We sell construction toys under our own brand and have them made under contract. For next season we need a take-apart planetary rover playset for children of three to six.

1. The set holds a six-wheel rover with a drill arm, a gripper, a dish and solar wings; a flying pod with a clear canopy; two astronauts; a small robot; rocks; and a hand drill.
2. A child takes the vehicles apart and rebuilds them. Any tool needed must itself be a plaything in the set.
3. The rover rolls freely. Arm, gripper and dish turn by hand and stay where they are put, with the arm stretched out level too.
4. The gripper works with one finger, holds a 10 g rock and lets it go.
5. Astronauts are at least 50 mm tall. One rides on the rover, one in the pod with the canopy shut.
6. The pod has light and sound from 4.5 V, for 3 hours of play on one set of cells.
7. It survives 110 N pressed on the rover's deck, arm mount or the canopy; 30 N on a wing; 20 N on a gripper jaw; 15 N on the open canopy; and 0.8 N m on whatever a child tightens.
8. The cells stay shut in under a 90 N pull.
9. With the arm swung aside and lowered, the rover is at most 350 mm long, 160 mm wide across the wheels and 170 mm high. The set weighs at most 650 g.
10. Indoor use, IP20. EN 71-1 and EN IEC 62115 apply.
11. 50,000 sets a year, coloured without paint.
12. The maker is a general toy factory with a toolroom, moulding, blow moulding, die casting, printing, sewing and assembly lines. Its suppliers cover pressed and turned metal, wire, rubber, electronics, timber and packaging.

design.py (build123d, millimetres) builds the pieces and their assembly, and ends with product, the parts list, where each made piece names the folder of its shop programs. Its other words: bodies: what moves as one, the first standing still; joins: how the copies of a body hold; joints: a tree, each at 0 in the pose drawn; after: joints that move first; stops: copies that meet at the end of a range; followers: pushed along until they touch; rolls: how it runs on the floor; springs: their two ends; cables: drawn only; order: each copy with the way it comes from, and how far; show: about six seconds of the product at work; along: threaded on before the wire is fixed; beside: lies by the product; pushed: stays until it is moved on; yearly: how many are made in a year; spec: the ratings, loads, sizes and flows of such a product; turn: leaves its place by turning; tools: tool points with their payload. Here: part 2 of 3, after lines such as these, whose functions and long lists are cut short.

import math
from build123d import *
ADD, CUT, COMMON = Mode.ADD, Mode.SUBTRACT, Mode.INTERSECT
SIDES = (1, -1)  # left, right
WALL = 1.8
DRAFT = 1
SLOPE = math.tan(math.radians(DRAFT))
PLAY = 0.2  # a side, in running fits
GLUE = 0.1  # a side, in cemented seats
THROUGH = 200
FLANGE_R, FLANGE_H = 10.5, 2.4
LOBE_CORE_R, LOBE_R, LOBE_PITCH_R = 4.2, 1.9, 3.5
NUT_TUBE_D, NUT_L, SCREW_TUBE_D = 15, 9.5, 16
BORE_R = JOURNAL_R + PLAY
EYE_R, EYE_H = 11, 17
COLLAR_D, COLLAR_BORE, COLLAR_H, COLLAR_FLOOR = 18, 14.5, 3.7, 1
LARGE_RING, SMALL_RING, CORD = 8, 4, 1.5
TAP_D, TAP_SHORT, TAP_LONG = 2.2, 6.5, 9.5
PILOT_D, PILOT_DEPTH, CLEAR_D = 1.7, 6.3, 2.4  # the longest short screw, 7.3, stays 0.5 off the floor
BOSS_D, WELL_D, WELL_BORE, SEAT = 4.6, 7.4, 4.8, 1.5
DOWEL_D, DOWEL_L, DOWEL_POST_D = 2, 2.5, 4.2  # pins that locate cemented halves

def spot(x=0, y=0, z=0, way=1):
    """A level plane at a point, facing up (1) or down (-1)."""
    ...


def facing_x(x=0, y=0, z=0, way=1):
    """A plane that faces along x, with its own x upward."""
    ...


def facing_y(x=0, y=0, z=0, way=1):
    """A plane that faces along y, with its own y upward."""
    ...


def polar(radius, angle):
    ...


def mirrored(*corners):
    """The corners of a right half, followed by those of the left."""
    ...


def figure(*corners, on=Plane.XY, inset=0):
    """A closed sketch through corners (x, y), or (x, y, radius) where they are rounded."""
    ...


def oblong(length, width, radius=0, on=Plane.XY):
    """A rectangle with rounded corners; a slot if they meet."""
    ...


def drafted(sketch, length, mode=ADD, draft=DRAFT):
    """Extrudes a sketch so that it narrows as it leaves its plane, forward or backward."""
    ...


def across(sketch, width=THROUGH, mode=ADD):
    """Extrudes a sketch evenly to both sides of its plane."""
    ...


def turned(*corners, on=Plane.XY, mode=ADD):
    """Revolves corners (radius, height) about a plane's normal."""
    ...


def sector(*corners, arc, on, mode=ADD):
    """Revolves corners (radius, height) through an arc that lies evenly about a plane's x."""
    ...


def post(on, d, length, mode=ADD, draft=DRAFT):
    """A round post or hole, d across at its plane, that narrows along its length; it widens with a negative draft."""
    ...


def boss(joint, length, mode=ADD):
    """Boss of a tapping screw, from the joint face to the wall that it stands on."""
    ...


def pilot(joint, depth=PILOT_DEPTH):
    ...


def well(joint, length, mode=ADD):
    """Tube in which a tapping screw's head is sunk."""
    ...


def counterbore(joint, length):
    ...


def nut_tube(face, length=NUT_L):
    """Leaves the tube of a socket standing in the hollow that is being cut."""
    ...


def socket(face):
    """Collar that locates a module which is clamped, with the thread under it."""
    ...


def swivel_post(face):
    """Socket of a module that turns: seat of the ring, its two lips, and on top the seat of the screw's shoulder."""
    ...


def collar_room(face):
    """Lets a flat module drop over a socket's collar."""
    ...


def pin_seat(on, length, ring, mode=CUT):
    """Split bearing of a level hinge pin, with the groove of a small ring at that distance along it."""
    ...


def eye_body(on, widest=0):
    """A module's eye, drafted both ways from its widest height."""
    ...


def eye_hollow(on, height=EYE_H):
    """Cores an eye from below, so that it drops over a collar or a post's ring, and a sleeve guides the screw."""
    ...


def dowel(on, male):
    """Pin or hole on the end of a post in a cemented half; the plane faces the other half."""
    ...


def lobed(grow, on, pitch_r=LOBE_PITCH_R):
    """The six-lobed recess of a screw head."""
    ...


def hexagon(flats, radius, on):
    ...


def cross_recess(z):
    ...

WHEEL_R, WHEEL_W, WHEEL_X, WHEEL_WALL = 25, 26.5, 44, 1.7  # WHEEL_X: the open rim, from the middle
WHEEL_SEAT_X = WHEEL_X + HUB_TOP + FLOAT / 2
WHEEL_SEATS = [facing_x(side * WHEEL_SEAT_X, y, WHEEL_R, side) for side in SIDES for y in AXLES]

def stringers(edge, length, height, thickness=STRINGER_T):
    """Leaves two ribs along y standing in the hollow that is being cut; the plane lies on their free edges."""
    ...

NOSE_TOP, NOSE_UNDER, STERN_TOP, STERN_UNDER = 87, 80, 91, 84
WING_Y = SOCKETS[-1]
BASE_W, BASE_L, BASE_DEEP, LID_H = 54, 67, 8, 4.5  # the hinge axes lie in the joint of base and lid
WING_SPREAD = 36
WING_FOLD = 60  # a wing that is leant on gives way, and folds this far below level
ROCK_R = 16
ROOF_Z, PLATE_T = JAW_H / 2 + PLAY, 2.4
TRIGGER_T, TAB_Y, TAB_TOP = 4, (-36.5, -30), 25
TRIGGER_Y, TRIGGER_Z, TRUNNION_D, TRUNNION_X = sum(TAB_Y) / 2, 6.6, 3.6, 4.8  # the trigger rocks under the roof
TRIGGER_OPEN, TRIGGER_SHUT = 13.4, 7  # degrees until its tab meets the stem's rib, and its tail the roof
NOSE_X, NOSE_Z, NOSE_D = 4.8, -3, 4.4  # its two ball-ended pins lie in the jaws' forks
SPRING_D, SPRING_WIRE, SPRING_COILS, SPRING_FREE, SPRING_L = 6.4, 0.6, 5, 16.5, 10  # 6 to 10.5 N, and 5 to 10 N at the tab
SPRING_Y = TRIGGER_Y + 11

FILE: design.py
def make_trigger():
    """Squeezed toward the stem, it opens both jaws; the spring under its tail shuts them."""
    (front, back), toe, seat, end = TAB_Y, PLAY - ROOF_Z, SPRING_L - ROOF_Z, SPRING_Y + SPRING_D / 2 + 0.4
    shut = math.radians(TRIGGER_SHUT)
    crest = lambda y: TRIGGER_Z + (ROOF_Z - TRIGGER_Z) / math.cos(shut) - (y - TRIGGER_Y) * math.tan(shut)
    nib = [(SPRING_Y - 1.3, seat), (SPRING_Y - 0.8, seat - 2), (SPRING_Y + 0.8, seat - 2), (SPRING_Y + 1.3, seat)]
    with BuildPart() as trigger:
        across(figure((front, toe, 3), (back, toe, 3), (back, seat, 1.5), *nib, (end, seat), (end, crest(end), 1), (back, crest(back), 0.4),
                      (back, TAB_TOP, 2), (front, TAB_TOP, 3.5), on=Plane.YZ), TRIGGER_T)
        for side in SIDES:
            turned((0, 0), (TRUNNION_D / 2, 0), (TRUNNION_D / 2, TRUNNION_X - 0.4), (TRUNNION_D / 2 - 0.4, TRUNNION_X), (0, TRUNNION_X),
                   on=facing_x(0, TRIGGER_Y, TRIGGER_Z, side))
            turned((0, 0), (NOSE_D / 2, 0), (NOSE_D / 2, NOSE_X + NOSE_D / 2, NOSE_D / 2 - 0.1), (0, NOSE_X + NOSE_D / 2),
                   on=facing_x(0, TRIGGER_Y, NOSE_Z, side))
    return trigger.part


def make_spring():
    with BuildPart() as spring:
        turned((SPRING_D / 2 - SPRING_WIRE, 0), (SPRING_D / 2, 0), (SPRING_D / 2, SPRING_L), (SPRING_D / 2 - SPRING_WIRE, SPRING_L))
    return spring.part


# ---------------------------------------------------------------- dish

FORK_Y, FORK_R, STALK_T, CHEEK_T, FORK_W = 18, 7.2, 4, 3, 14
FORK_HEAD_X, FLUTES = 3.1, 10
FORK_PILOT_X = TAP_LONG + 1.3 - FORK_HEAD_X  # the pilot ends blind in a boss on the far cheek, past the longest screw's point
AERIAL_R, AERIAL_DEEP, AERIAL_RIM_Y, AERIAL_Z = 25.5, 14, 19.5, 13  # the bowl looks along y, above its pivot


def make_dish_bracket():
    middle = EYE_H / 2
    with BuildPart() as bracket:
        eye_body(Plane.XY, middle)
        for k in range(1, FLUTES):
            for way in SIDES:
                post(spot(*polar(EYE_R + 0.1, 90 + 360 * k / FLUTES), middle, way), 0.8, middle, CUT, -0.6)
        for side in SIDES:
            with BuildPart():
                for way in SIDES:
                    drafted(oblong(CHEEK_T, 40, on=spot(side * (STALK_T + CHEEK_T) / 2, FORK_Y, middle)), way * middle, draft=0.6)
                across(figure((6, 1), (FORK_Y, 2.5), (FORK_Y, EYE_H - 2.5), (6, EYE_H - 1), on=Plane.YZ), mode=COMMON)
            cheek = facing_x(0, FORK_Y, middle, side)
            turned((0, STALK_T / 2), (FORK_R, STALK_T / 2 + 0.15), (FORK_R, FORK_W / 2, 0.5), (FORK_R - 1.6, FORK_W / 2),
                   (FORK_R - 1.7, FORK_W / 2 - 2.2),
                   (3.6, FORK_W / 2 - 2.2), (3.5, FORK_W / 2 - 0.2), (0, FORK_W / 2 - 0.2), on=cheek)
        eye_hollow(Plane.XY)
        head = facing_x(FORK_HEAD_X, FORK_Y, middle)
        post(head, WELL_BORE, FORK_W / 2, CUT, -DRAFT)
        post(head, CLEAR_D, -FORK_HEAD_X, CUT, 0)
        far = facing_x(0, FORK_Y, middle, -1)
        turned((0, FORK_W / 2 - 1), (2.7, FORK_W / 2 - 1), (2.6, FORK_PILOT_X + 1.1, 1), (0, FORK_PILOT_X + 1.1), on=far)
        post(far, PILOT_D + 0.1, FORK_PILOT_X, CUT, 0.6)
    return bracket.part


def make_dish():
    """About its pivot."""
    ball = (AERIAL_R ** 2 + AERIAL_DEEP ** 2) / (2 * AERIAL_DEEP)
    centre = (0, AERIAL_RIM_Y - AERIAL_DEEP + ball, AERIAL_Z)
    stalk = Plane((0, 0, 0), x_dir=(0, *polar(1, 38)), z_dir=(1, 0, 0))
    with BuildPart() as dish:
        with Locations(facing_y(*centre)):
            Sphere(ball)
        split(bisect_by=facing_y(0, AERIAL_RIM_Y), keep=Keep.BOTTOM)
        with BuildPart():
            across(figure((0, -5), (18, -5), (18, 5), (0, 5), on=stalk), STALK_T)
            post(facing_x(-STALK_T / 2), 2 * FORK_R - 1.4, STALK_T, draft=0)
            for way in SIDES:
                for y in (-2.1, 2.1):
                    extrude(figure((7.5, y - 1.5), (15, y - 1.5), (15, y + 1.5), (7.5, y + 1.5), on=stalk.offset(way * 0.8)), amount=way * STALK_T,
                            mode=CUT)
        with Locations(facing_y(*centre)):
            Sphere(ball - WALL, mode=CUT)
        post(facing_x(-STALK_T), CLEAR_D, 2 * STALK_T, CUT, 0)
    return dish.part


# ---------------------------------------------------------------- pod: about the middle of its ball

BALL_R, BALL_FLOOR, CHIN_R, CANOPY_WALL = 40, -35, 37, 1.6
NOTCHES, NOTCH_TOP, NOTCH_W = (-32, -1, 30), -12, 11  # angles from the side toward the tail
LAMP_X, LAMP_R, LAMP_Y, LAMP_WALL = 23, 8.5, -58, 1.5
LENS_R, LENS_RIM_R, LENS_RIM, LENS_TUBE = 6.2, 6.9, (1.4, 2.5), 7  # measured back from the lamp's face
LED_D, LED_FLANGE_D, LED_FLANGE_H, LED_H, LED_LEGS = 3, 3.8, 1, 5.2, 3
BAR_Y, BAR_R, BAR_W, BAR_RIB_X = -51, 5.5, 28.4, 4.2
BAR_WALL, BAR_CHEEK, BAR_RIB_T, BAR_BLEND = 2.2, 3.2, 2, 4
BROW_R = 37  # the dome is filled to this radius where the tongue bears on it
COCKPIT_R, RIM_SEAT_R, SILL_T = 37.8, 37.2, 1.4  # the floor lies on the bowl's rim, and across the tail on the mast's sill
BAR_PIN_X, BAR_RING_X, BAR_SEAT_X = 18.9, 17.4, 19.8  # where the canopy's pins end, their rings lie and their bearings end
LEDGE_Y, LEDGE_T, SKIRT_L, CANOPY_SWING = -45.1, 3.2, 8, 90  # the open canopy's skirt stops under the ledge
TAIL_W, TAIL_Y, TAIL_R, TAIL_DEEP = 30, 74, 9, 18
MAST_Y, MAST_W, MAST_L, MAST_TOP, MAST_RIB_TOP = 58.5, 24, 21, 43.5, 32
WELL_R, WELL_STEP, PIT_R, PIT_FLOOR = 24, -4.5, 16, -25
DASH_R, DASH_AT = 20, (0, -20, -9.5)
BUTTON_AT, BUTTON_D, BUTTON_TOP = polar(30, -45), 6.4, 2.5  # pressed, it lies nearly flush, so that the floor takes the finger's force
BOARD_Z, BOARD_T, BOARD_R, BOARD_Y = -10, 1, (19.5, 35), (-32.5, -10.5)
BOARD_JOINTS = [spot(side * 26.5, -14, BOARD_Z, -1) for side in SIDES]
WIRE_D, WIRE_R, WIRE_Z, WIRE_CLIPS = 0.8, 35.5, -2.4, (0, 58)  # the cells' wires lie in slotted ribs at these angles
PADS = {"plus": (31, -12.2), "minus": (-31, -12.2), "speaker plus": (-21.6, -12.5), "speaker minus": (-18, -12.5),
        "left anode": (14.6, -29), "left cathode": (11, -29), "right anode": (-14.4, -27.5), "right cathode": (-18, -27.5)}
SWITCH_W, SWITCH_BODY_H, SWITCH_H, SWITCH_SPAN, PLUNGER_D, SWITCH_TRAVEL = 6, 3.5, 7, 9, 3.5, 0.25
SPEAKER_AT, SPEAKER_D, SPEAKER_H, SPEAKER_RIM, SPEAKER_CUP = (0, 33, -13), 20, 4, 1.6, 10
SOUND_SLOTS, SOUND_PITCH = (9, 13, 15, 13, 9), 3
CELL_D, CELL_H, CELLS = 11.6, 5.4, 3  # LR44 of IEC 60086
CELL_Y, CELL_Z, CELL_BOX_X, CELL_BOX_WALL = 59, -10.5, 10, 1.4
DOOR_Y, DOOR_T, DOOR_TAB_W, DOOR_TAB_T, DOOR_TAB_L, DOOR_TAB_PLAY = 50, 1.6, 14, 2.2, 2.5, 0.1
DOOR_RAIL_X, DOOR_RAIL_Y = 12.6, 67  # the door lies flush between two rails, which leave no edge to prise
DOOR_JOINT = spot(0, 69.5, DOOR_T - TAIL_DEEP + 1.8)
CAPTIVE_D, CAPTIVE_PITCH, CAPTIVE_L, CAPTIVE_THREAD, CAPTIVE_WAIST = 2, 0.4, 8, 3.5, 1.4  # the door's screw, M2
INSERT_D, INSERT_L = 3, 4  # melted in from inside, so that the screw draws it onto a shoulder
INSERT_SEAT = DOOR_JOINT.offset(CAPTIVE_L - SEAT - INSERT_L + 0.4)
CONTACT_T, CONTACT_W, CONTACT_BEND_R = 0.2, 6, 1.2
CONTACT_LEGS, CONTACT_BENDS = (4.2, 7.9, 1.8, 8.8, 3), (90, -90, -11.5, 44)
CONTACT_PRELOAD = 9  # degrees that a free leaf stands further in: 1.4 mm, and 0.8 on the shortest cells
TAG_X, TAG_HOLE_Z, TAG_HOLE_D = CELL_BOX_X - CONTACT_T / 2 - CONTACT_LEGS[1], 2.6, 1.2  # solder tag
SADDLE_X, CONTACT_PIN_D, HOLD_DOWN_X = (3.2, 6.8), 1.6, 7.2  # the flange is pinned on a saddle, under a rib of the mast
CONTACT_PIN_X, LEAF_SLOT_X = sum(SADDLE_X) / 2, (SADDLE_X[1] + CELL_BOX_X) / 2 + 0.1
COCKPIT_JOINTS = [spot(side * x, y, z) for side in SIDES for x, y, z in ((LAMP_X, -43, -3.5), (12.2, 25, -6.5))]
MAST_JOINTS = [spot(side * x, y, -6) for side in SIDES for x, y in ((10.4, 43.5), (6, 69))]
ENGINE_FACE, MAST_FACE = spot(z=BALL_FLOOR), spot(0, MAST_Y, MAST_TOP).rotated((0, 0, 45))

JET_X, JET_R, JET_NOSE, JET_REAR, NOZZLE_L, NOZZLE_GROOVES = 26, 13, -16.5, 31.5, 11, 10
FIN, FIN_T = [(JET_R - 1, 3), (21.5, 21, 6), (21.5, 30.5, 3), (JET_R - 1, 30.5)], 3
ENGINE_X, ENGINE_Z, ENGINE_R, ENGINE_Y, ENGINE_CAP_L = 42, -38, 16, (-31, 33), 10
INTAKE_DEEP, INTAKE_RING_R = 11, 7.5
BEAM_W, BEAM_UNDER = 26, BALL_FLOOR - NUT_L
VENTS, VENT_W = (-1, 7, 15), 3


def lamp_body(side):
    turned((0, 0), (LAMP_R - 1.2, 0.05), (LAMP_R, 1, 0.8), (LAMP_R, 38), (0, 38), on=facing_y(side * LAMP_X, LAMP_Y))


def lamp_hollow(side):
    """A lamp housing's inside, with the groove that traps the lens, and the bearing of the canopy's pin."""
    bore, length = LAMP_R - LAMP_WALL, 36
    front, back = LENS_RIM[0] - GLUE, LENS_RIM[1] + GLUE
    with BuildPart() as hollow:
        turned((0, -1), (LENS_R + GLUE, -1), (LENS_R + GLUE, front - 0.05), (bore, front), (bore, back), (bore - 1, back + 0.05), (bore - 1, back + 1),
               (bore, back + 1.1), (bore, length), (0, length + 0.2), on=facing_y(side * LAMP_X, LAMP_Y))
        for way in SIDES:
            drafted(oblong(8, 9, on=spot(side * (BAR_SEAT_X - 4), BAR_Y + 0.3)), way * LAMP_R, CUT, -0.6)
        pin_seat(facing_x(0, BAR_Y, 0, side), LAMP_X, BAR_RING_X, ADD)
    return hollow.part


def half_ball(inset):
    """The lower half of the ball, with its flat foot and its chin."""
    with BuildPart() as ball:
        Sphere(BALL_R - inset, arc_size2=0, align=None, rotation=(0, 0, 90))
        with BuildPart(mode=CUT):
            with Locations((0, -BALL_R - 5, 0)):
                Box(2 * BALL_R, 2 * BALL_R, 3 * BALL_R)
            post(facing_x(-BALL_R), 2 * (CHIN_R - inset), 2 * BALL_R, CUT, 0)
        split(bisect_by=spot(z=BALL_FLOOR + inset), keep=Keep.TOP)
        if inset:
            post(Plane.XY, 2 * RIM_SEAT_R, -BALL_R, COMMON)
    return ball.part


def bowl_room(inset):
    with BuildPart() as room:
        add(half_ball(inset))
        drafted(tail_plan(inset, Plane.XY), inset - TAIL_DEEP)
    return room.part


def notch(angle, grow):
    """A scoop in the bowl's side, or the pad behind it."""
    frame = lambda z: spot(z=z).rotated((0, 0, angle))
    plan = lambda back, width, z: figure((back - grow, -width / 2 - grow, 1.5 + grow), (48, -width / 2 - grow), (48, width / 2 + grow),
           (back - grow, width / 2 + grow, 1.5 + grow), on=frame(z))
    loft([plan(35.5, NOTCH_W, NOTCH_TOP + grow), plan(29.5, NOTCH_W + 1, -29)], mode=CUT)


def tail_plan(inset, on):
    return figure(*mirrored((TAIL_W / 2 - inset, 25), (TAIL_W / 2 - inset, TAIL_Y - inset, TAIL_R - inset)), on=on)


def door_recess(inset, z):
    corners = (DOOR_RAIL_X, DOOR_Y), (DOOR_RAIL_X, DOOR_RAIL_Y), (TAIL_W, DOOR_RAIL_Y), (TAIL_W, TAIL_Y + 2)
    return figure(*mirrored(*corners), on=spot(z=z), inset=inset)


def leaf_slot(side, z, grow=0):
    """Where a contact passes through the roof of the cell box."""
    return oblong(CELL_BOX_X - SADDLE_X[1] + 2 * grow, CONTACT_W + 0.5 + 2 * grow, on=spot(side * LEAF_SLOT_X, CELL_Y, z))


def sound_slots(mode):
    for k, length in enumerate(SOUND_SLOTS):
        x = (k - len(SOUND_SLOTS) // 2) * SOUND_PITCH
        drafted(oblong(1.9, length, 1, spot(x, SPEAKER_AT[1], BALL_FLOOR)), SPEAKER_AT[2] - 1.5 - BALL_FLOOR, mode, 0.6)


def make_bowl():
    angles, door = [*NOTCHES, *(180 - a for a in NOTCHES)], DOOR_T - TAIL_DEEP
    box_w, box_l, box_top = 2 * CELL_BOX_X, CELL_D + 0.6, CELL_Z + CELL_D / 2 + 0.2
    speaker = spot(*SPEAKER_AT)
    with BuildPart() as bowl:
        add(bowl_room(0))
        drafted(oblong(2 * LAMP_X, 12, on=spot(0, LEDGE_Y + 6)), -LEDGE_T)
        for side in SIDES:
            lamp_body(side)
        split(bisect_by=Plane.XY, keep=Keep.BOTTOM)
        for angle in angles:
            notch(angle, 0)
        with BuildPart(mode=CUT):
            add(bowl_room(WALL))
            for angle in angles:
                notch(angle, WALL - 0.2)
            post(spot(z=PIT_FLOOR - WALL), SCREW_TUBE_D - 0.5, -8, CUT, -DRAFT)
            post(spot(z=BALL_FLOOR + COLLAR_H + PLAY + WALL), COLLAR_D + 2 * WALL, -8, CUT, -DRAFT)
            post(speaker.offset(1.2), SPEAKER_D + 3, -22, CUT, -0.6)
            extrude(oblong(TAIL_W, 30, on=spot(0, DOOR_Y + 13.5, door + 1.5)), amount=-3, mode=CUT)
            drafted(oblong(box_w + 2 * CELL_BOX_WALL + 0.4, box_l + 2 * CELL_BOX_WALL + 0.4, 1, spot(0, CELL_Y, door)),
                    box_top + CELL_BOX_WALL - door, CUT, 0.6)
            for angle in (*WIRE_CLIPS, *(180 - a for a in WIRE_CLIPS)):
                drafted(oblong(8, 1, on=spot(*polar(WIRE_R + 2, angle), -SILL_T + 1).rotated((0, 0, angle))), -22, CUT, -0.6)
            for joint in (*COCKPIT_JOINTS[1::2], *MAST_JOINTS):
                well(joint, 28, CUT)
            for joint in BOARD_JOINTS:
                boss(joint, 20, CUT)
            drafted(oblong(BOSS_D + 2, 10, on=DOOR_JOINT.offset(-2)), CAPTIVE_L + 3.4, CUT)
        for side in SIDES:
            add(lamp_hollow(side), mode=CUT)
        for joint in COCKPIT_JOINTS[::2]:
            with BuildPart():
                well(joint, 6)
                post(facing_y(joint.origin.X, LAMP_Y), 2 * LAMP_R - 1, 36, COMMON, 0)
            high = -joint.origin.Z - PLAY  # a collar guides the cockpit's boss, and keeps the lamp's wires from under it
            turned((BOSS_D / 2 + PLAY, -1), (WELL_D / 2 - 0.2, -1), (WELL_D / 2 - 0.3, high), (BOSS_D / 2 + 0.6, high), (BOSS_D / 2 + PLAY + 0.05, high - 0.6), on=joint)
        for angle in (*WIRE_CLIPS, *(180 - a for a in WIRE_CLIPS)):
            drafted(oblong(WIRE_D + 0.1, 1.6, on=spot(*polar(WIRE_R, angle)).rotated((0, 0, angle))), WIRE_Z - WIRE_D, CUT, 0.6)
        collar_room(ENGINE_FACE)
        post(spot(z=PIT_FLOOR - WALL), 2 * BORE_R, -8, CUT, -DRAFT)
        post(speaker, SPEAKER_D + 2 * PLAY, 2, CUT, 0)
        with BuildPart(mode=CUT):  # sound chamber
            post(speaker, SPEAKER_D - 2 * SPEAKER_RIM, -22, draft=0.6)
            add(bowl_room(WALL), mode=COMMON)
        sound_slots(CUT)
        extrude(door_recess(0, door), amount=-3, mode=CUT)
        extrude(oblong(DOOR_TAB_W + 2 * PLAY, 8, on=spot(0, DOOR_Y + 0.5, door)), amount=DOOR_TAB_T + 0.6, mode=CUT)
        drafted(oblong(box_w + 0.3, box_l + 0.3, 0.5, spot(0, CELL_Y, door)), box_top - door, CUT, 0.6)
        for side in SIDES:
            saddle = spot(side * CONTACT_PIN_X, CELL_Y, -CONTACT_T)
            drafted(leaf_slot(side, box_top - 0.5), 3, CUT, 0.6)
            drafted(oblong(SADDLE_X[1] - SADDLE_X[0], CONTACT_W - 2, on=saddle), box_top + 1, draft=-0.6)
            turned((0, 0), (CONTACT_PIN_D / 2, 0), (CONTACT_PIN_D / 2, 1), (CONTACT_PIN_D / 2 - 0.3, 1.5), (0, 1.5), on=saddle)
        drafted(oblong(1, CONTACT_W + 1, on=spot(0, CELL_Y, CONTACT_LEGS[0])), box_top + 1 - CONTACT_LEGS[0], draft=-DRAFT)  # parts the two tags
        for joint in (*COCKPIT_JOINTS, *MAST_JOINTS):
            counterbore(joint, 28)
        for joint in BOARD_JOINTS:
            pilot(joint, PILOT_DEPTH + SEAT - BOARD_T)
        post(DOOR_JOINT, BOSS_D + 2.8, -2, CUT, -DRAFT)
        post(INSERT_SEAT, CAPTIVE_D + PLAY, -4, CUT, -DRAFT)
        turned((0, 0), (INSERT_D / 2, 0), (INSERT_D / 2, INSERT_L), (INSERT_D / 2 + 0.3, INSERT_L + 0.5), (INSERT_D / 2 + 0.35, INSERT_L + 3),
               (0, INSERT_L + 3), on=INSERT_SEAT, mode=CUT)
    return bowl.part


def make_cockpit():
    """The cockpit's floor, with the pilot's pit, the dashboard and the upper halves of the lamp housings."""
    with BuildPart() as cockpit:
        for side in SIDES:
            lamp_body(side)
        turned((0, WALL), (BALL_R + 0.5, WALL), (BALL_R + 3.2, LAMP_R + 1), (0, LAMP_R + 1), mode=CUT)  # the canopy swings past here
        turned((0, 0), (COCKPIT_R, 0), (COCKPIT_R - 0.05, WALL - 0.7), (COCKPIT_R - 0.7, WALL), (0, WALL))
        with Locations(DASH_AT):
            Sphere(DASH_R, rotation=(0, 0, 90))
        split(bisect_by=Plane.XY, keep=Keep.TOP)
        post(spot(-BUTTON_AT[0], BUTTON_AT[1], WALL), BUTTON_D, 0.5, draft=20)
        with BuildPart(mode=CUT):
            with Locations(DASH_AT):
                Sphere(DASH_R - WALL, rotation=(0, 0, 90))
            post(Plane.XY, 2 * (WELL_R + WALL), DASH_R, CUT, -2 * DRAFT)
        with BuildPart(mode=CUT):
            for side in SIDES:
                add(lamp_hollow(side))
            turned((0, -LAMP_R), (BALL_R - 1, -LAMP_R), (BALL_R + 5, LAMP_R), (0, LAMP_R), mode=CUT)
        turned((0, PIT_FLOOR - WALL), (PIT_R + WALL - 0.3, PIT_FLOOR - WALL, 2.5), (PIT_R + WALL, WELL_STEP - WALL, 0.5),
               (WELL_R + WALL - 0.2, WELL_STEP - WALL, 2.5), (WELL_R + WALL, 0), (0, 0))
        turned((0, PIT_FLOOR), (PIT_R - 0.3, PIT_FLOOR, 0.8), (PIT_R, WELL_STEP, 2), (WELL_R - 0.2, WELL_STEP, 0.8), (WELL_R + 0.3, DASH_R),
               (0, DASH_R), mode=CUT)
        post(spot(z=PIT_FLOOR), 2 * BORE_R, -WALL, CUT, 0)
        post(spot(*BUTTON_AT), BUTTON_D + 2 * PLAY, WALL, CUT, 0)
        for joint in COCKPIT_JOINTS:
            roof = LAMP_R - 1.2 if joint in COCKPIT_JOINTS[::2] else 0.5
            boss(joint, roof - joint.origin.Z)
            pilot(joint, max(PILOT_DEPTH, roof))
    return cockpit.part


def make_canopy():
    half, pin, inner = BAR_W / 2, SMALL_RING / 2, BAR_R - BAR_WALL
    with BuildPart() as canopy:
        Sphere(BALL_R, arc_size1=0, align=None, rotation=(0, 0, 90))
        with BuildPart():  # tongue, hinge barrel and skirt
            turned((0, 0), (-BAR_Y, 0), (-BAR_Y, BAR_R), (BALL_R - 0.2, BAR_R, BAR_BLEND), (BALL_R - 2.5, BAR_R + 7), (0, BAR_R + 7))
            split(bisect_by=facing_y(0, -30), keep=Keep.BOTTOM)
            across(figure((BAR_Y, 0), (-45, 0), (-45, BAR_R), (BAR_Y, BAR_R), on=Plane.YZ), BAR_W)
            post(facing_x(-half, BAR_Y), 2 * BAR_R, BAR_W, draft=0)
            across(figure((BAR_Y - LEDGE_T + 0.1, 0), (BAR_Y - LEDGE_T, -SKIRT_L), (BAR_Y - BAR_R + 0.5, -SKIRT_L, 1.2), (BAR_Y - BAR_R + 0.1, 0),
                          on=Plane.YZ), BAR_W)
            with BuildPart(mode=COMMON):
                for way in SIDES:
                    drafted(oblong(BAR_W, THROUGH), way * 15, draft=0.6)
        for side in SIDES:
            turned((0, half - 1), (pin, half - 1), (pin, BAR_PIN_X - 0.4), (pin - 0.4, BAR_PIN_X), (0, BAR_PIN_X + 0.05), on=facing_x(0, BAR_Y, 0, side))
        with BuildPart(mode=CUT):
            across(figure((BAR_Y - LEDGE_T, -SKIRT_L), (-30, -SKIRT_L), (-30, inner), (BAR_Y - LEDGE_T + 0.15, inner, inner - 0.5), on=Plane.YZ), BAR_W)
            drafted(oblong(BAR_W - 2 * BAR_CHEEK + 0.2, THROUGH, on=spot(z=-10)), 20, COMMON, 0.6)
            for side in SIDES:
                drafted(oblong(BAR_RIB_T - 0.2, THROUGH, on=spot(side * BAR_RIB_X, 0, -10)), 20, CUT, -0.6)
        with BuildPart(mode=CUT):
            Sphere(BALL_R - CANOPY_WALL, arc_size1=0, align=None, rotation=(0, 0, 90))
            sector((BROW_R, WALL + PLAY), (BALL_R, WALL + PLAY), (BALL_R, 13), (BROW_R - 0.2, 13), arc=80, on=Plane.XY.rotated((0, 0, -90)), mode=CUT)
        for side in SIDES:  # notches over the lamp housings' roots
            across(oblong(2 * (LAMP_R + PLAY), 2 * (WALL + 3 * PLAY), 1, facing_y(side * LAMP_X, -30)), 22, CUT)
    return canopy.part


def make_mast():
    shaft = spot(0, MAST_Y)
    section = lambda inset: figure(*[(x * (MAST_W / 2 - inset), y * (MAST_L / 2 - inset), 4 - inset)
           for x, y in ((1, 1), (-1, 1), (-1, -1), (1, -1))], on=shaft)
    with BuildPart() as mast:
        drafted(tail_plan(0, Plane.XY), WALL, draft=3)
        post(Plane.XY, 2 * (BALL_R + PLAY), WALL, CUT, 0)
        with BuildPart():  # sill
            turned((RIM_SEAT_R - 0.6, 0), (BALL_R + 2, 0), (BALL_R + 1.9, -SILL_T), (RIM_SEAT_R - 0.5, -SILL_T))
            drafted(oblong(TAIL_W - 2 * (WALL + PLAY), BALL_R, on=spot(0, BALL_R)), -SILL_T, COMMON)
        drafted(section(-0.4), MAST_TOP, draft=0.6)
        fillet(mast.edges().group_by(Axis.Z)[-1], 1)
        with BuildPart():  # ribs down both sides
            drafted(oblong(MAST_W + 3.4, 7, 1, shaft), MAST_TOP, draft=0.6)
            across(figure(*mirrored((MAST_W, 0), (MAST_W, MAST_RIB_TOP - 12), (MAST_W / 2 - 1, MAST_RIB_TOP + 2)), on=Plane.XZ), mode=COMMON)
        with BuildPart(mode=CUT):
            drafted(section(WALL - 0.4), MAST_TOP - WALL, draft=0.6)
            for side in SIDES:  # these ribs hold the contacts down
                drafted(oblong(8, 1, on=spot(side * (HOLD_DOWN_X + 4), CELL_Y)), MAST_TOP, CUT, -0.55)
            for joint in MAST_JOINTS[1::2]:  # the rear bosses run on as ribs
                boss(joint, MAST_TOP - joint.origin.Z, CUT)
        swivel_post(MAST_FACE)
        for joint in MAST_JOINTS[::2]:  # ribs tie the front bosses to the column
            x, y, z = joint.origin
            drafted(figure((x - 0.7, y), (x + 0.7, y), (1.07 * x + 0.7, y + 7.2), (1.07 * x - 0.7, y + 7.2), on=spot(z=z + 0.4)), 0.1 - z, draft=-0.6)
        for joint in MAST_JOINTS:
            boss(joint, 0.5 - joint.origin.Z)
            pilot(joint)
    return mast.part


def make_lens():
    """Along z, from the lamp's face backward."""
    tube = LED_D / 2 + GLUE
    with BuildPart() as lens:
        turned((0, -1.2), (LENS_R - 2.5, -1.2, 9), (LENS_R, 0), (LENS_R, LENS_RIM[0]), (LENS_RIM_R, LENS_RIM[0]), (LENS_RIM_R, LENS_RIM[1]),
               (LENS_R - 1.3, LENS_RIM[1]), (LENS_R - 1.5, 1.2),
               (tube + 1.2, 1), (tube + 1.1, LENS_TUBE), (tube + 0.05, LENS_TUBE), (tube - 0.02, 1), (0, 1))
    return lens.part


def make_button():
    """A loose cap on the switch's plunger, captive under the cockpit's floor."""
    seat, rim, socket_r = BOARD_Z + BOARD_T + SWITCH_H, BUTTON_D / 2, PLUNGER_D / 2 + PLAY
    with BuildPart() as button:
        turned((0, BUTTON_TOP), (rim - 0.06, BUTTON_TOP, 0.8), (rim, -0.4), (rim + 0.8, -0.4), (rim + 0.8, -1.6), (rim - 0.1, -1.6),
               (rim - 0.15, seat - 2.2), (socket_r, seat - 2.2), (socket_r, seat), (1.1, seat), (1.05, BUTTON_TOP - 1.5), (0, BUTTON_TOP - 1.5))
    return button.part


def make_door():
    """Closes the cell box; its tab hooks over the tail's floor, and a captive screw keeps children out"""
    top, edge, tip = DOOR_T - TAIL_DEEP, DOOR_Y + PLAY, DOOR_Y - DOOR_TAB_L
    hook = top + DOOR_TAB_PLAY
    with BuildPart() as door:
        extrude(tail_plan(TAIL_DEEP * SLOPE, spot(z=-TAIL_DEEP)), amount=DOOR_T)
        extrude(door_recess(PLAY, -TAIL_DEEP), amount=DOOR_T, mode=COMMON)
        across(figure((edge + 3.4, top - 0.5), (edge + 3.4, top), (edge + 1.8, hook + DOOR_TAB_T, 1), (tip, hook + DOOR_TAB_T, 1), (tip, hook), (edge, hook),
                      (edge, top - 0.5), on=Plane.YZ), DOOR_TAB_W)
        post(DOOR_JOINT, BOSS_D + 2, -2.5, draft=-DRAFT)
        post(DOOR_JOINT, CAPTIVE_WAIST + 0.3, -SEAT, CUT, 0)
        post(DOOR_JOINT.offset(-SEAT), WELL_BORE, -3, CUT, -0.6 * DRAFT)
    return door.part


def make_captive_screw():
    """Its thread is run once through the door's narrower hole, and its waist then keeps it there."""
    thread, waist = CAPTIVE_D / 2, CAPTIVE_WAIST / 2
    with BuildPart() as screw:
        turned((0, -CAPTIVE_L), (thread - 0.25, -CAPTIVE_L), (thread, 0.25 - CAPTIVE_L), (thread, CAPTIVE_THREAD - CAPTIVE_L),
               (waist, CAPTIVE_THREAD - CAPTIVE_L), (waist, 0), (2, 0), (2, 0.7), (1.2, 1.6), (0, 1.6))
        cross_recess(1.6)
    return screw.part


def make_insert():
    with BuildPart() as insert:
        turned((CAPTIVE_D / 2, -INSERT_L), (INSERT_D / 2, -INSERT_L), (INSERT_D / 2, 0), (CAPTIVE_D / 2, 0))
    return insert.part


def contact_line():
    """Corners of a contact's middle line in x and z: solder tag, flange, leg, spring and lead-in."""
    corners, heading = [Vector(TAG_X, CONTACT_LEGS[0] - CONTACT_T / 2)], -90
    for length, bend in zip(CONTACT_LEGS, (0, *CONTACT_BENDS)):
        heading += bend
        corners.append(corners[-1] + Vector(*polar(length, heading)))
    return corners


def make_contact():
    """Leaf that presses on the end of the cells; its wire is soldered to the tag, which does not flex"""
    with BuildPart() as contact:
        with BuildSketch(Plane.XZ):
            with BuildLine() as middle:
                FilletPolyline(*contact_line(), radius=CONTACT_BEND_R + CONTACT_T / 2)
            trace(line_width=CONTACT_T)
        extrude(amount=CONTACT_W / 2, both=True)
        post(spot(CONTACT_PIN_X, 0, 1), CONTACT_PIN_D + PLAY, -2, CUT, 0)
        post(facing_x(TAG_X - 1, 0, TAG_HOLE_Z), TAG_HOLE_D, 2, CUT, 0)
    return contact.part


def make_board():
    with BuildPart() as board:
        with BuildSketch() as plan:
            Circle(BOARD_R[1])
            Circle(BOARD_R[0], mode=CUT)
            with Locations((0, sum(BOARD_Y) / 2)):
                Rectangle(THROUGH, BOARD_Y[1] - BOARD_Y[0], mode=COMMON)
            with Locations(*[(joint.origin.X, joint.origin.Y) for joint in BOARD_JOINTS]):
                Circle(CLEAR_D / 2, mode=CUT)
        extrude(amount=BOARD_T)
    return board.part


def make_cell():
    with BuildPart() as cell:
        turned((0, 0), (CELL_D / 2, 0, 0.3), (CELL_D / 2, CELL_H - 0.6, 0.4), (4.4, CELL_H - 0.6), (4.2, CELL_H), (0, CELL_H))
    return cell.part


def make_led():
    with BuildPart() as led:
        turned((0, 0), (LED_FLANGE_D / 2, 0), (LED_FLANGE_D / 2, LED_FLANGE_H), (LED_D / 2, LED_FLANGE_H), (LED_D / 2, LED_H, 1.4), (0, LED_H))
        with GridLocations(2.5, 0, 2, 1):
            Box(0.5, 0.5, LED_LEGS, align=(Align.CENTER, Align.CENTER, Align.MAX))
    return led.part


def make_switch_body():
    with BuildPart() as body:
        extrude(oblong(SWITCH_W, SWITCH_W), amount=SWITCH_BODY_H)
        with GridLocations(0, 4.5, 1, 2):
            Box(SWITCH_SPAN, 0.7, 0.3, align=(Align.CENTER, Align.CENTER, Align.MIN))
        post(spot(z=SWITCH_BODY_H), PLUNGER_D + 0.2, -0.8 - SWITCH_TRAVEL, CUT, 0)
    return body.part


def make_switch_plunger():
    with BuildPart() as plunger:
        post(spot(z=SWITCH_BODY_H - 0.8), PLUNGER_D, SWITCH_H - SWITCH_BODY_H + 0.8, draft=0)
    return plunger.part


def make_speaker():
    """Its rim lies on z = 0 and it sounds toward -z."""
    rim = SPEAKER_D / 2
    with BuildPart() as speaker:
        turned((0, 0.6), (3.6, 1.3), (rim - SPEAKER_RIM, 0.4), (rim - SPEAKER_RIM, 0), (rim, 0), (rim, 1), (rim - 1.9, 1), (rim - 2.3, 2.5),
               (SPEAKER_CUP / 2, 2.5), (SPEAKER_CUP / 2, SPEAKER_H, 0.5), (0, SPEAKER_H))
        extrude(oblong(3.8, 1.7, on=spot(0, -6.2, 2.5)), amount=0.7)  # solder pads
    return speaker.part


def make_thrusters():
    """About the middle of its eye."""
    bore = JET_R - WALL
    with BuildPart() as thrusters:
        eye_body(spot(z=-EYE_H / 2), EYE_H / 2)
        for way in SIDES:
            drafted(oblong(2 * JET_X, 4.2), way * 7.5)
        for side in SIDES:
            axis = facing_y(side * JET_X)
            turned((0, JET_NOSE - 0.1), (6.5, JET_NOSE, 7.5), (8.3, -11), (9.6, -10.8, 0.4), (JET_R, -5.7, 0.8), (JET_R, JET_REAR), (0, JET_REAR),
                   on=axis)
            with BuildPart() as fin:
                across(figure(*[(side * (JET_X + c[0]), *c[1:]) for c in FIN]), FIN_T)
                fillet([e for e in fin.edges() if abs(e.center().Z) > 1 and abs(e.center().X) > JET_X + JET_R], FIN_T / 2 - 0.2)
            turned((0, JET_NOSE + WALL), (5.3, JET_NOSE + WALL, 5.5), (6.8, -9.3), (8.5, -9.1), (bore - 0.4, -5.2), (bore, JET_REAR), (0, JET_REAR),
                   on=axis, mode=CUT)
        eye_hollow(spot(z=-EYE_H / 2))
    return thrusters.part


def make_nozzle():
    spigot, lip = JET_R - WALL - GLUE, JET_R - 1.2
    with BuildPart() as nozzle:
        turned((0, NOZZLE_L - 5), (lip - 4, NOZZLE_L - 5), (lip - 1.6, NOZZLE_L), (lip, NOZZLE_L, 0.5), (JET_R - 0.2, 0), (spigot, 0),
               (spigot - 0.05, -2.5), (spigot - 1.3, -2.5),
               (spigot - 1.4, NOZZLE_L - 4.5), (lip - 3, NOZZLE_L - 6.6), (0, NOZZLE_L - 6.6))
        for k in range(NOZZLE_GROOVES):
            start, end = (Vector(*polar(r, 360 * (k + 0.5) / NOZZLE_GROOVES), z) for r, z in ((JET_R - 0.1, 0.5), (lip, NOZZLE_L + 1)))
            post(Plane(start, z_dir=end - start), 0.9, NOZZLE_L + 1, CUT, 0)
    return nozzle.part


def vents(side, mode):
    slots = [Plane((side * (ENGINE_X + ENGINE_R + 2), y, ENGINE_Z), x_dir=(0, *polar(1, -68)), z_dir=(side, 0, 0)) for y in VENTS]
    return [drafted(oblong(10, VENT_W, VENT_W, slot), -5.2, mode) for slot in slots]


def make_engines():
    """Both side engines and the beam between them."""
    bore, front, rear = ENGINE_R - WALL, *ENGINE_Y
    waist = spot(z=ENGINE_Z)
    with BuildPart() as engines:
        for height in (BALL_FLOOR, BEAM_UNDER):
            drafted(oblong(2 * ENGINE_X, BEAM_W, on=waist), height - ENGINE_Z)
        with BuildPart(mode=CUT):
            drafted(oblong(2 * (ENGINE_X - ENGINE_R) - 1, BEAM_W - 2 * WALL, 1, spot(z=BEAM_UNDER)), BALL_FLOOR - WALL - BEAM_UNDER)
            nut_tube(ENGINE_FACE)
            stringers(spot(z=BEAM_UNDER).rotated((0, 0, 90)), 2 * ENGINE_X, NUT_L)
        for side in SIDES:
            axis = facing_y(side * ENGINE_X, 0, ENGINE_Z)
            floor = front + INTAKE_DEEP
            turned((0, front), (ENGINE_R, front, 0.6), (ENGINE_R, rear), (0, rear), on=axis)
            turned((0, front), (INTAKE_RING_R - 1.2, front), (INTAKE_RING_R - 1.4, floor), (0, floor), on=axis, mode=CUT)
            turned((INTAKE_RING_R, front), (bore + 0.5, front), (bore, floor, 1), (INTAKE_RING_R + 0.2, floor), on=axis, mode=CUT)
            turned((0, floor + WALL), (bore - 0.4, floor + WALL, 1), (bore + 0.2, rear), (0, rear), on=axis, mode=CUT)
            vents(side, CUT)
        socket(ENGINE_FACE)
    return engines.part

def make_engine_cap():
    spigot = ENGINE_R - WALL + 0.2 - GLUE
    with BuildPart() as cap:
        turned((0, ENGINE_CAP_L), (ENGINE_R - 0.8, ENGINE_CAP_L, 2.5), (ENGINE_R - 0.1, 0.5), (ENGINE_R - 0.6, 0), (spigot, 0), (spigot - 0.05, -2.5),
               (spigot - 1.2, -2.5), (spigot - 1.4, ENGINE_CAP_L - WALL, 1), (0, ENGINE_CAP_L - WALL))
    return cap.part


# ---------------------------------------------------------------- astronaut: he faces -y and stands over a screw head

BOOT_R, LEG_R, CHEST_R, RING_R, NECK_Z, SUIT_WALL = 14, 11.6, 13.8, 16.2, 37, 1.6
SHOULDER_X, SHOULDER_Z = 14.4, 30
ARM_PEG_D, ARM_SEAT_D = 5, 4.7  # the peg, of TPE at 90 Shore A, is squeezed in its seat
ARM_FLANGE_D, ARM_FLANGE_T, ARM_PAD_X = 8.6, 3, 11.3  # its flange bears on a flat pad in the suit, and holds a pull of 70 N
NECK_D, FACE_R, BROW_Z, HAIR_R, HAIR_TOP = 7, 8.6, 51.5, 10.2, 58
HELMET_R, HELMET_TOP, HELMET_WALL = 13.4, 60, 1.2
CHEST_Y, CHEST_Z, CHEST_W, CHEST_H = -15.2, 26.5, 17, 11
SUIT_DOWELS = (14.5, 25)
ARM_REACH, ARM_SPREAD, HAND_R = 14.5, 4.6, 3.9


def suit_half(way):
    """The half of the suit toward y (1) or -y (-1)."""
    w, seat = SUIT_WALL, HELMET_R + GLUE
    with BuildPart() as suit:
        turned((FLANGE_R + PLAY, 0.2), (BOOT_R, 0, 0.8), (BOOT_R, 9.5, 3), (LEG_R, 11.8, 1), (LEG_R, 17, 3), (CHEST_R - 0.7, 20.5, 1),
               (CHEST_R - 0.9, 21.2), (CHEST_R, 27, 30), (CHEST_R, 33.8),
               (RING_R, 34.2, 1.8), (RING_R, NECK_Z + 1.8, 1.7), (seat, NECK_Z + 1.9), (seat, NECK_Z), (seat - 1.4, NECK_Z - 0.02),
               (NECK_D / 2 + GLUE, NECK_Z - 0.25), (NECK_D / 2 + GLUE, NECK_Z - w), (CHEST_R - w, NECK_Z - w - 0.4, 1),
               (CHEST_R - w, 27), (CHEST_R - w - 0.8, 20.8), (LEG_R - w, 17.5), (LEG_R - w, 10.9), (BOOT_R - w, 8.6, 1.5), (BOOT_R - w, 2),
               (FLANGE_R + PLAY, 1.8))
        for side in SIDES:
            axis = facing_x(0, 0, SHOULDER_Z, side)
            turned((0, CHEST_R - 1.6), (3.4, CHEST_R - 1.6), (3.4, SHOULDER_X - 0.1), (0, SHOULDER_X), on=axis)
            with BuildPart():
                turned((0, ARM_PAD_X - 0.1), (ARM_FLANGE_D, ARM_PAD_X + 0.1), (ARM_FLANGE_D, CHEST_R), (0, CHEST_R), on=axis)
                post(spot(z=SHOULDER_Z - ARM_FLANGE_D / 2 - 1), 2 * CHEST_R - 2.4, ARM_FLANGE_D + 2.2, COMMON, 0)
            turned((0, 8), (ARM_SEAT_D / 2 + 0.4, 8), (ARM_SEAT_D / 2 + 0.4, ARM_PAD_X), (ARM_SEAT_D / 2, ARM_PAD_X + 0.4), (ARM_SEAT_D / 2, CHEST_R + 2),
                   (0, CHEST_R + 2), on=axis, mode=CUT)
        split(bisect_by=facing_y(way=way), keep=Keep.TOP)
        crease = [(BOOT_R + 0.6, 0), (BOOT_R + 0.6, 9), (LEG_R + 0.6, 12.5), (LEG_R + 0.6, 17)]
        for (r0, z0), (r1, z1) in zip(crease[::2], crease[1::2]):  # between the boots and the legs
            turned((0, z0 - 1), (1.2, z0), (1.2, z1), (0, z1 + 1), on=spot(0, way * r0), mode=CUT)
        for z, reach in zip(SUIT_DOWELS, (LEG_R, CHEST_R)):
            post(facing_y(0, 0, z, way), DOWEL_POST_D, reach - 1.2, draft=-0.6)
            dowel(facing_y(0, 0, z, -way), male=way < 0)
    return suit.part


def make_suit_front():
    chest = facing_y(0, CHEST_Y, CHEST_Z, -1)
    with BuildPart() as suit:
        add(suit_half(-1))
        with BuildPart():  # control box
            drafted(oblong(CHEST_W + 0.2, CHEST_H + 0.2, 2.5, chest.offset(-7)), 7)
            post(Plane.XY, 2 * CHEST_R - 2.6, NECK_Z, CUT, 0)
        drafted(oblong(CHEST_W - 2.6, CHEST_H - 2.6, 1.5, chest), -0.6, CUT)
        post(facing_y(-3.3, CHEST_Y + 0.6, CHEST_Z, -1), 5.6, 0.6, draft=15)
        for z in (-1.8, 1.8):
            extrude(oblong(3.4, 2.2, 0.5, facing_y(3.6, CHEST_Y + 0.6, CHEST_Z + z, -1)), amount=0.5)
    return suit.part


def make_suit_back():
    return suit_half(1)


def make_suit_arm():
    """Peg toward -x, hand toward -y; the right arm is the same moulding, turned over."""
    shoulder, hand = Vector(3.2, 0, 0), Vector(3.2 + ARM_SPREAD, -ARM_REACH, 0)
    along = Plane(shoulder, x_dir=(0, 0, 1), z_dir=hand - shoulder)
    wrist, neck = (hand - shoulder).length - HAND_R + 0.8, ARM_PAD_X - PLAY - SHOULDER_X
    with BuildPart() as arm:
        turned((0, -3.1), (3.1, -3.1, 3), (2.9, wrist - 5.2), (2.6, wrist - 4.8), (2.9, wrist - 4.2), (2.8, wrist - 2.4), (2.4, wrist - 2),
               (2.8, wrist - 1.4), (2.6, wrist - 0.3), (0, wrist), on=along)
        turned((0, neck - ARM_FLANGE_T), (ARM_FLANGE_D / 2, neck - ARM_FLANGE_T, 0.6), (ARM_FLANGE_D / 2, neck, 0.4), (ARM_PEG_D / 2, neck, 0.4),
               (ARM_PEG_D / 2, 0.1), (2.9, 0.1), (2.9, 2.5), (0, 2.5), on=facing_x())
        palm = Plane(hand, x_dir=along.z_dir, z_dir=(0, 0, 1))
        turned((2, -2.2), (HAND_R, -2.2, 1.2), (HAND_R, 2.2, 1.2), (2, 2.2), on=palm)
        across(figure((0, -1.3), (5, -1.7), (5, 1.7), (0, 1.3), on=palm), 6, CUT)
    return arm.part


def make_head():
    w, chin, cheek = 1.4, NECK_Z + 1, 45
    with BuildPart() as head:
        turned((0, NECK_Z - SUIT_WALL - 0.2), (NECK_D / 2, NECK_Z - SUIT_WALL), (NECK_D / 2, chin), (FACE_R, chin + 0.2, 4.5), (FACE_R + 0.1, cheek),
               (FACE_R, BROW_Z + 2), (FACE_R - w, BROW_Z + 2),
               (FACE_R - w - 0.2, chin + w, 3.2), (0, chin + w))
        for side in SIDES:  # ears
            with Locations((side * FACE_R, 0.5, cheek)):
                Sphere(1.7, rotation=(0, 90, 0))
        with Locations((0, 0.4 - FACE_R, cheek - 1)):  # nose
            Sphere(1, rotation=(90, 0, 0))
        post(spot(z=BROW_Z + 2), 2 * (FACE_R - w), cheek - 3 - BROW_Z, CUT)
    return head.part


def make_hair():
    nape, bore = 42.5, FACE_R + 0.15
    with BuildPart() as hair:
        turned((0, HAIR_TOP), (HAIR_R - 0.1, HAIR_TOP, 6.3), (HAIR_R, BROW_Z), (bore + 1.1, nape), (bore + 0.1, nape), (bore - 0.05, BROW_Z + 2),
               (FACE_R - 1.2, BROW_Z + 2), (FACE_R - 1.4, HAIR_TOP - 2, 2.4), (0, HAIR_TOP - 2))
        with BuildPart(mode=CUT):  # face and ears, under a fringe that is swept to one side
            across(figure((-15, nape - 1), (3.6, nape - 1), (3, 47.4, 1.5), (-2, 47.4, 0.3), (-2.4, 46), (-3.6, 46), (-5.2, BROW_Z - 0.1),
                          (-15, BROW_Z - 0.1), on=Plane.YZ))
            across(figure((-15, BROW_Z), (-15, 48), (-5.5, 48.4), (3, BROW_Z), on=Plane.XZ), mode=CUT)
        for x, lean in ((-4.5, -14), (-1, 8), (3.5, 22)):  # locks
            with BuildPart(mode=CUT):
                across(figure((x - 0.7, -12), (x + 0.7, -12), (x + 0.7 + lean / 8, 6), (x - 0.7 + lean / 8, 6), on=spot(z=HAIR_TOP)), 9)
                turned((0, HAIR_TOP - 0.4), (HAIR_R - 0.5, HAIR_TOP - 0.4, 5.9), (HAIR_R - 0.4, BROW_Z), (0, BROW_Z), mode=CUT)
    return hair.part


def make_helmet():
    inner = HELMET_R - HELMET_WALL
    with BuildPart() as helmet:
        turned((HELMET_R, NECK_Z), (HELMET_R - 0.3, HELMET_TOP, HELMET_R - 2.2), (0, HELMET_TOP), (0, HELMET_TOP - HELMET_WALL),
               (inner - 0.3, HELMET_TOP - HELMET_WALL, inner - 2.2), (inner, NECK_Z))
    return helmet.part


# ---------------------------------------------------------------- robot screwdriver, rocks and hand drill

ROBOT_HIPS, ROBOT_CHEST, ROBOT_HEAD = (13, 17, 2, 18), (19, 16, 14.5, 24), (16, 13, 25.5, 35)  # wide, deep, from, to
ROBOT_NECK_D, SHANK_TOP, BIT_TOP, POINT_FLATS = 9.5, 41.5, 47, 6
BIT_PLAY, BIT_PITCH_R = 0.35, 3.3  # the lobes that drive a screw's recess
ROBOT_WALL, ROBOT_DOWELS, TRACK_Z, TRACK_PEG_D = 1.5, (7.4, 18.6), 10, 3.6
TRACK_W, TRACK_R, ROLLERS = 5.5, 4.2, [(-8, 5.4), (8, 5.4), (0, 16.2)]
ROBOT_WHEEL_R, ROBOT_WHEEL_W, ROBOT_AXLE_Y = 4.5, 2.2, 5.7
WHEEL_SLOT, WHEEL_SLOT_TOP = ROBOT_WHEEL_W + 2 * PLAY, 4.8  # the wheels turn on the tracks' pegs, shut in by the hips
TRACK_STEP, FENDER_W, FENDER_T = (ROBOT_CHEST[0] - ROBOT_HIPS[0] + PLAY) / 2, 2.2, 1.3
ROCK_CORE_R, ROCK_LIP, ROCK_FLAT = 13.6, 1.5, 0.9
ROCK_FACETS = [(0, 90), (25, 0), (155, 0), (270, 0), (70, 42), (160, 48), (300, 40)]  # angle round, angle up
ROCK_PITS = 44  # the rough skin of each half
BIT_L, BIT_R, BIT_TIP_R, BAND_L, BAND_R = 35, 5.2, 2.1, 3.4, 4.8
SPINDLE_D, SPIGOT_D, SPIGOT_L = 4, 7.2, 7  # the spindle has a spigot each side of its band
GRIP_R, KNOB_R, KNOB_Z, KNOB_FLUTES = 6.6, 9.4, 57, (30, 60, 90, 120, 150)
GRIP_DIMPLES, DIMPLE_R, DIMPLE_DEEP = (45, 135), 1.6, 0.35


def robot_half(way):
    """The half of the robot toward y (1) or -y (-1)."""
    with BuildPart() as robot:
        for size, radius in ((ROBOT_HIPS, 2), (ROBOT_CHEST, 2), (ROBOT_HEAD, 4.5)):
            wide, deep, low, high = size
            with BuildPart() as block:
                drafted(oblong(wide, high - low, radius, facing_y(0, 0, (low + high) / 2, way)), deep / 2)
                chamfer(block.faces().sort_by(Axis.Y)[-(way > 0)].edges(), 0.8)
        post(spot(z=ROBOT_CHEST[3] - 1), ROBOT_NECK_D, 4, draft=0)
        with BuildPart():  # the lobed bit, with its flanks filled so that they draw
            root, (x, y) = spot(z=ROBOT_HEAD[3] - 1), polar(BIT_PITCH_R, 60)
            flank = x + LOBE_R - BIT_PLAY
            extrude(lobed(-BIT_PLAY, root, BIT_PITCH_R), amount=BIT_TOP)
            extrude(figure(*mirrored((flank - 0.05, -y), (flank + 0.15, 0), (flank - 0.05, y)), on=root), amount=BIT_TOP)
            turned((0, 0), (6, 0), (6, SHANK_TOP - 1.8), (3.9, SHANK_TOP - 0.2), (0, SHANK_TOP), mode=COMMON)
        with BuildPart():  # its point, which finds the screw's guide
            extrude(hexagon(POINT_FLATS, 0.7, spot(z=SHANK_TOP - 1)), amount=BIT_TOP - SHANK_TOP + 1)
            turned((0, SHANK_TOP - 1), (5, SHANK_TOP - 1), (5, BIT_TOP - 2.4), (2.8, BIT_TOP - 0.1), (0, BIT_TOP), mode=COMMON)
        for side in SIDES:
            post(facing_x(0, 0, TRACK_Z, side), TRACK_PEG_D, ROBOT_HIPS[0] / 2 + 3.6, draft=0)
        split(bisect_by=facing_y(way=way), keep=Keep.TOP)
        for wide, deep, low, high in (ROBOT_HIPS, ROBOT_CHEST, ROBOT_HEAD):
            drafted(oblong(wide - 2 * ROBOT_WALL, high - low - 2 * ROBOT_WALL, 3 if wide == ROBOT_HEAD[0] else 1,
                           facing_y(0, 0, (low + high) / 2, way)), deep / 2 - WALL, CUT)
        turned((0, ROBOT_CHEST[3] - 3), (2, ROBOT_CHEST[3] - 3), (2, SHANK_TOP - 2), (0, SHANK_TOP - 1), mode=CUT)
        for z in ROBOT_DOWELS:
            post(facing_y(0, 0, z, way), DOWEL_POST_D, ROBOT_CHEST[1] / 2 - 1, draft=-0.6)
            dowel(facing_y(0, 0, z, -way), male=way < 0)
    return robot.part


def make_robot_front():
    wide, deep, low, high = ROBOT_HEAD
    with BuildPart() as robot:
        add(robot_half(-1))
        extrude(oblong(wide - 2.8, high - low - 2.8, 3, facing_y(0, -deep / 2, (low + high) / 2)), amount=0.5, mode=CUT)  # visor
    return robot.part


def make_robot_back():
    return robot_half(1)


def track_plan(inset, z=0):
    with BuildSketch(spot(z=z)) as plan:
        Polygon(*ROLLERS, align=None)
        offset(amount=TRACK_R - inset)
    return plan.sketch


def make_track():
    """Open side on z = 0, y upward."""
    top, shoulder = ROLLERS[-1][1], ROBOT_CHEST[2] - PLAY
    with BuildPart() as track:
        drafted(track_plan(0), TRACK_W)
        fillet(track.edges().group_by(Axis.Z)[-1], 0.7)
        with BuildPart():  # fender
            drafted(track_plan(-FENDER_W, TRACK_STEP), FENDER_T, draft=10)
            extrude(oblong(THROUGH, 10, on=spot(0, top + 6.5)), amount=TRACK_W, mode=COMMON)
        drafted(track_plan(1.4, TRACK_W), -0.5, CUT)
        for x, y in ROLLERS:
            post(spot(x * 0.9, y + (TRACK_Z - y) * 0.1, TRACK_W - 0.5), 3.6, 0.6, draft=25)
        drafted(track_plan(ROBOT_WALL), TRACK_W - 1.9, CUT)
        across(figure((-1, -1), (WHEEL_SLOT_TOP + 0.1, -1), (WHEEL_SLOT_TOP, WHEEL_SLOT), (-1, WHEEL_SLOT), on=Plane.YZ), mode=CUT)
        across(figure((-THROUGH, shoulder), (THROUGH, shoulder), (0, THROUGH)), 2 * TRACK_STEP, CUT)  # clears the chest
        post(spot(0, TRACK_Z), TRACK_PEG_D + 2.4, TRACK_W - 1, draft=-DRAFT)
        post(spot(0, TRACK_Z), TRACK_PEG_D + 2 * GLUE, 3.6, CUT, 0)
        for side in SIDES:
            peg_r = TRACK_PEG_D / 2
            turned((0, 0), (peg_r - 0.3, 0), (peg_r, 0.3), (peg_r, WHEEL_SLOT), (peg_r + 0.7, WHEEL_SLOT), (peg_r + 0.75, TRACK_W - 1), (0, TRACK_W - 1),
                   on=spot(side * ROBOT_AXLE_Y, ROBOT_WHEEL_R))
    return track.part


def make_robot_wheel():
    bore = TRACK_PEG_D / 2 + PLAY
    with BuildPart() as wheel:
        turned((bore, 0), (ROBOT_WHEEL_R, 0, 0.5), (ROBOT_WHEEL_R, ROBOT_WHEEL_W, 0.5), (bore, ROBOT_WHEEL_W))
    return wheel.part


def rock_half(way, twist):
    """A lumpy, pitted half shell above (1) or below (-1) the seam."""
    toward = lambda angle, rise: Vector(*polar(math.cos(math.radians(rise)), angle), way * math.sin(math.radians(rise)))
    with BuildPart() as rock:
        Sphere(ROCK_R, rotation=(90, 0, 0))
        split(bisect_by=spot(way=way), keep=Keep.TOP)
        for angle, rise in ROCK_FACETS:
            lump = toward(angle + twist * bool(rise), rise)
            with Locations(Plane(lump * (ROCK_R - ROCK_FLAT - 30), z_dir=lump)):
                Sphere(30, rotation=(90, 0, 0), mode=COMMON)
        for k in range(ROCK_PITS):
            pit = toward(137.5 * k + twist, math.degrees(math.asin(0.45 + 0.53 * k / ROCK_PITS)))
            skin = max(point.length for point, _ in rock.part.find_intersection_points(Axis((0, 0, 0), pit)) if point.dot(pit) > 0)
            radius = 2.5 + k % 3
            with Locations(Plane(pit * (skin + radius - 0.3), z_dir=pit)):
                Sphere(radius, rotation=(90, 0, 180), mode=CUT)
        Sphere(ROCK_CORE_R, mode=CUT)
    return rock.part


def make_rock_top():
    with BuildPart() as rock:
        add(rock_half(1, 0))
        post(Plane.XY, 2 * (ROCK_CORE_R + 0.5 + GLUE), ROCK_LIP + 0.1, CUT, 0)
    return rock.part


def make_rock_bottom():
    with BuildPart() as rock:
        add(rock_half(-1, 75))
        turned((ROCK_CORE_R - 0.5, -2.2), (ROCK_CORE_R + 0.5, -4.5), (ROCK_CORE_R + 0.5, ROCK_LIP), (ROCK_CORE_R - 0.45, ROCK_LIP))
    return rock.part


def make_tool_bit():
    """Along z from its tip."""
    with BuildPart() as bit:
        turned((0, 0), (BIT_TIP_R, 0, 1.7), (BIT_R, BIT_L, 0.6), (SPIGOT_D / 2 + GLUE, BIT_L),
               (SPIGOT_D / 2 + GLUE - 0.6, BIT_L - SPIGOT_L - 0.4), (1.9, BIT_L - 13),
               (0.9, 7), (0, 7))
        for row in range(7):
            z = 6 + 4 * row
            for k in range(3):
                for way in SIDES:
                    angle = way * (90 + 40 * (k - 1) + 20 * (row % 2) * (k < 2))
                    if row % 2 == 0 or k < 2:
                        skin = BIT_TIP_R + (BIT_R - BIT_TIP_R) * z / BIT_L
                        with Locations(Plane((*polar(skin * 1.9 - 0.05 * skin, angle), z), z_dir=(*polar(1, angle), 0))):
                            Sphere(skin * 0.9, rotation=(90, 0, 0), mode=CUT)
    return bit.part


def make_tool_spindle():
    band, waist, end = BIT_L + BAND_L, KNOB_Z - 6, KNOB_Z + KNOB_R
    with BuildPart() as spindle:
        turned((0, BIT_L - SPIGOT_L), (SPIGOT_D / 2 - 0.6, BIT_L - SPIGOT_L), (SPIGOT_D / 2, BIT_L), (BAND_R, BIT_L + 0.05, 0.4),
               (BAND_R, band - 0.05, 0.4), (SPIGOT_D / 2, band), (SPIGOT_D / 2, waist), (SPINDLE_D / 2, waist + 2), (SPINDLE_D / 2, end - 1.3),
               (4.2, end - 1.25), (4.2, end - 0.6), (0, end + 0.3))
        post(spot(z=BIT_L - SPIGOT_L), 3.4, waist - BIT_L + SPIGOT_L - 1, CUT, 0.6)
    return spindle.part


def make_tool_grip():
    """One of two equal halves, toward +y."""
    band, end, w = BIT_L + BAND_L, KNOB_Z + KNOB_R - 1.3, 1.6
    with BuildPart() as grip:
        with Locations((0, 0, KNOB_Z)):
            Sphere(KNOB_R, rotation=(0, 0, -90))
        for angle in KNOB_FLUTES:
            with Locations(Plane((*polar(-1, angle), KNOB_Z), x_dir=(*polar(-1, angle), 0), z_dir=(*polar(1, angle + 90), 0))):
                Torus(KNOB_R + 2.6, 2, mode=CUT)
        turned((0, band), (GRIP_R, band + 0.1, 1.5), (GRIP_R, KNOB_Z - 10, 2), (GRIP_R - 1.5, KNOB_Z - 7), (0, KNOB_Z - 7))
        for angle in GRIP_DIMPLES:
            with Locations((*polar(GRIP_R + DIMPLE_R - DIMPLE_DEEP, angle), band + 3.5)):
                Sphere(DIMPLE_R, rotation=(0, 0, angle), mode=CUT)
        turned((0, end), (KNOB_R, end - 0.2), (KNOB_R, end + 3), (0, end + 3), mode=CUT)
        split(bisect_by=facing_y(), keep=Keep.TOP)
        turned((0, band + w), (GRIP_R - w, band + w + 0.1), (GRIP_R - w, KNOB_Z - 10.5), (GRIP_R - w - 1.2, KNOB_Z - 8),
               (GRIP_R - w - 1.2, KNOB_Z - 4), (0, KNOB_Z - 4), mode=CUT)
        with BuildPart(mode=CUT):
            with Locations((0, 0, KNOB_Z)):
                Sphere(KNOB_R - 2.6, rotation=(0, 0, -90))
            for side in SIDES:
                post(facing_y(side * (KNOB_R - 3.9), 0, KNOB_Z), DOWEL_POST_D, KNOB_R, CUT, -0.6)
        post(spot(z=band - 1), SPINDLE_D + 2 * GLUE, end, CUT, 0)
        turned((0, band - 1), (SPIGOT_D / 2 + GLUE, band - 1), (SPIGOT_D / 2 + GLUE, KNOB_Z - 5.8), (0, KNOB_Z - 2), mode=CUT)
        for side in SIDES:  # a pin on one side and its hole on the other
            dowel(facing_y(side * (KNOB_R - 3.9), 0, KNOB_Z, -1), male=side > 0)
    return grip.part


# ---------------------------------------------------------------- pose and places

ARM_YAW, SHOULDER, ELBOW, WRIST = -93, -3.5, 31.5, -67
GRIPPER_YAW, DISH_YAW, DISH_TILT = 11, -52, 8
SUIT_ARM_DROOP = (20, -5)  # driver, pilot
ARM_MOUNT_RANGE, GRIPPER_MOUNT_RANGE, DISH_MOUNT_RANGE, DISH_TILT_RANGE = [-43, 210.5], [-66, 44], [-54, 158], [-86, 17.5]
WING_RANGE = [-WING_SPREAD - WING_FOLD, 57]
SHOULDER_RANGE, ELBOW_RANGE, WRIST_RANGE = [-38, 201], [-170, 124.5], [-98.5, 231.5]
JAW_RANGE = [-5.7, 11.7]  # as far as the trigger moves them
PILOT_ARM_RANGE = [-178, 8]  # the driver's arms turn all round

WHEELS = [seat.offset(WHEEL_X - WHEEL_SEAT_X).location for seat in WHEEL_SEATS]
WING_BASE = Pos(0, WING_Y, STERN_TOP + BASE_DEEP)
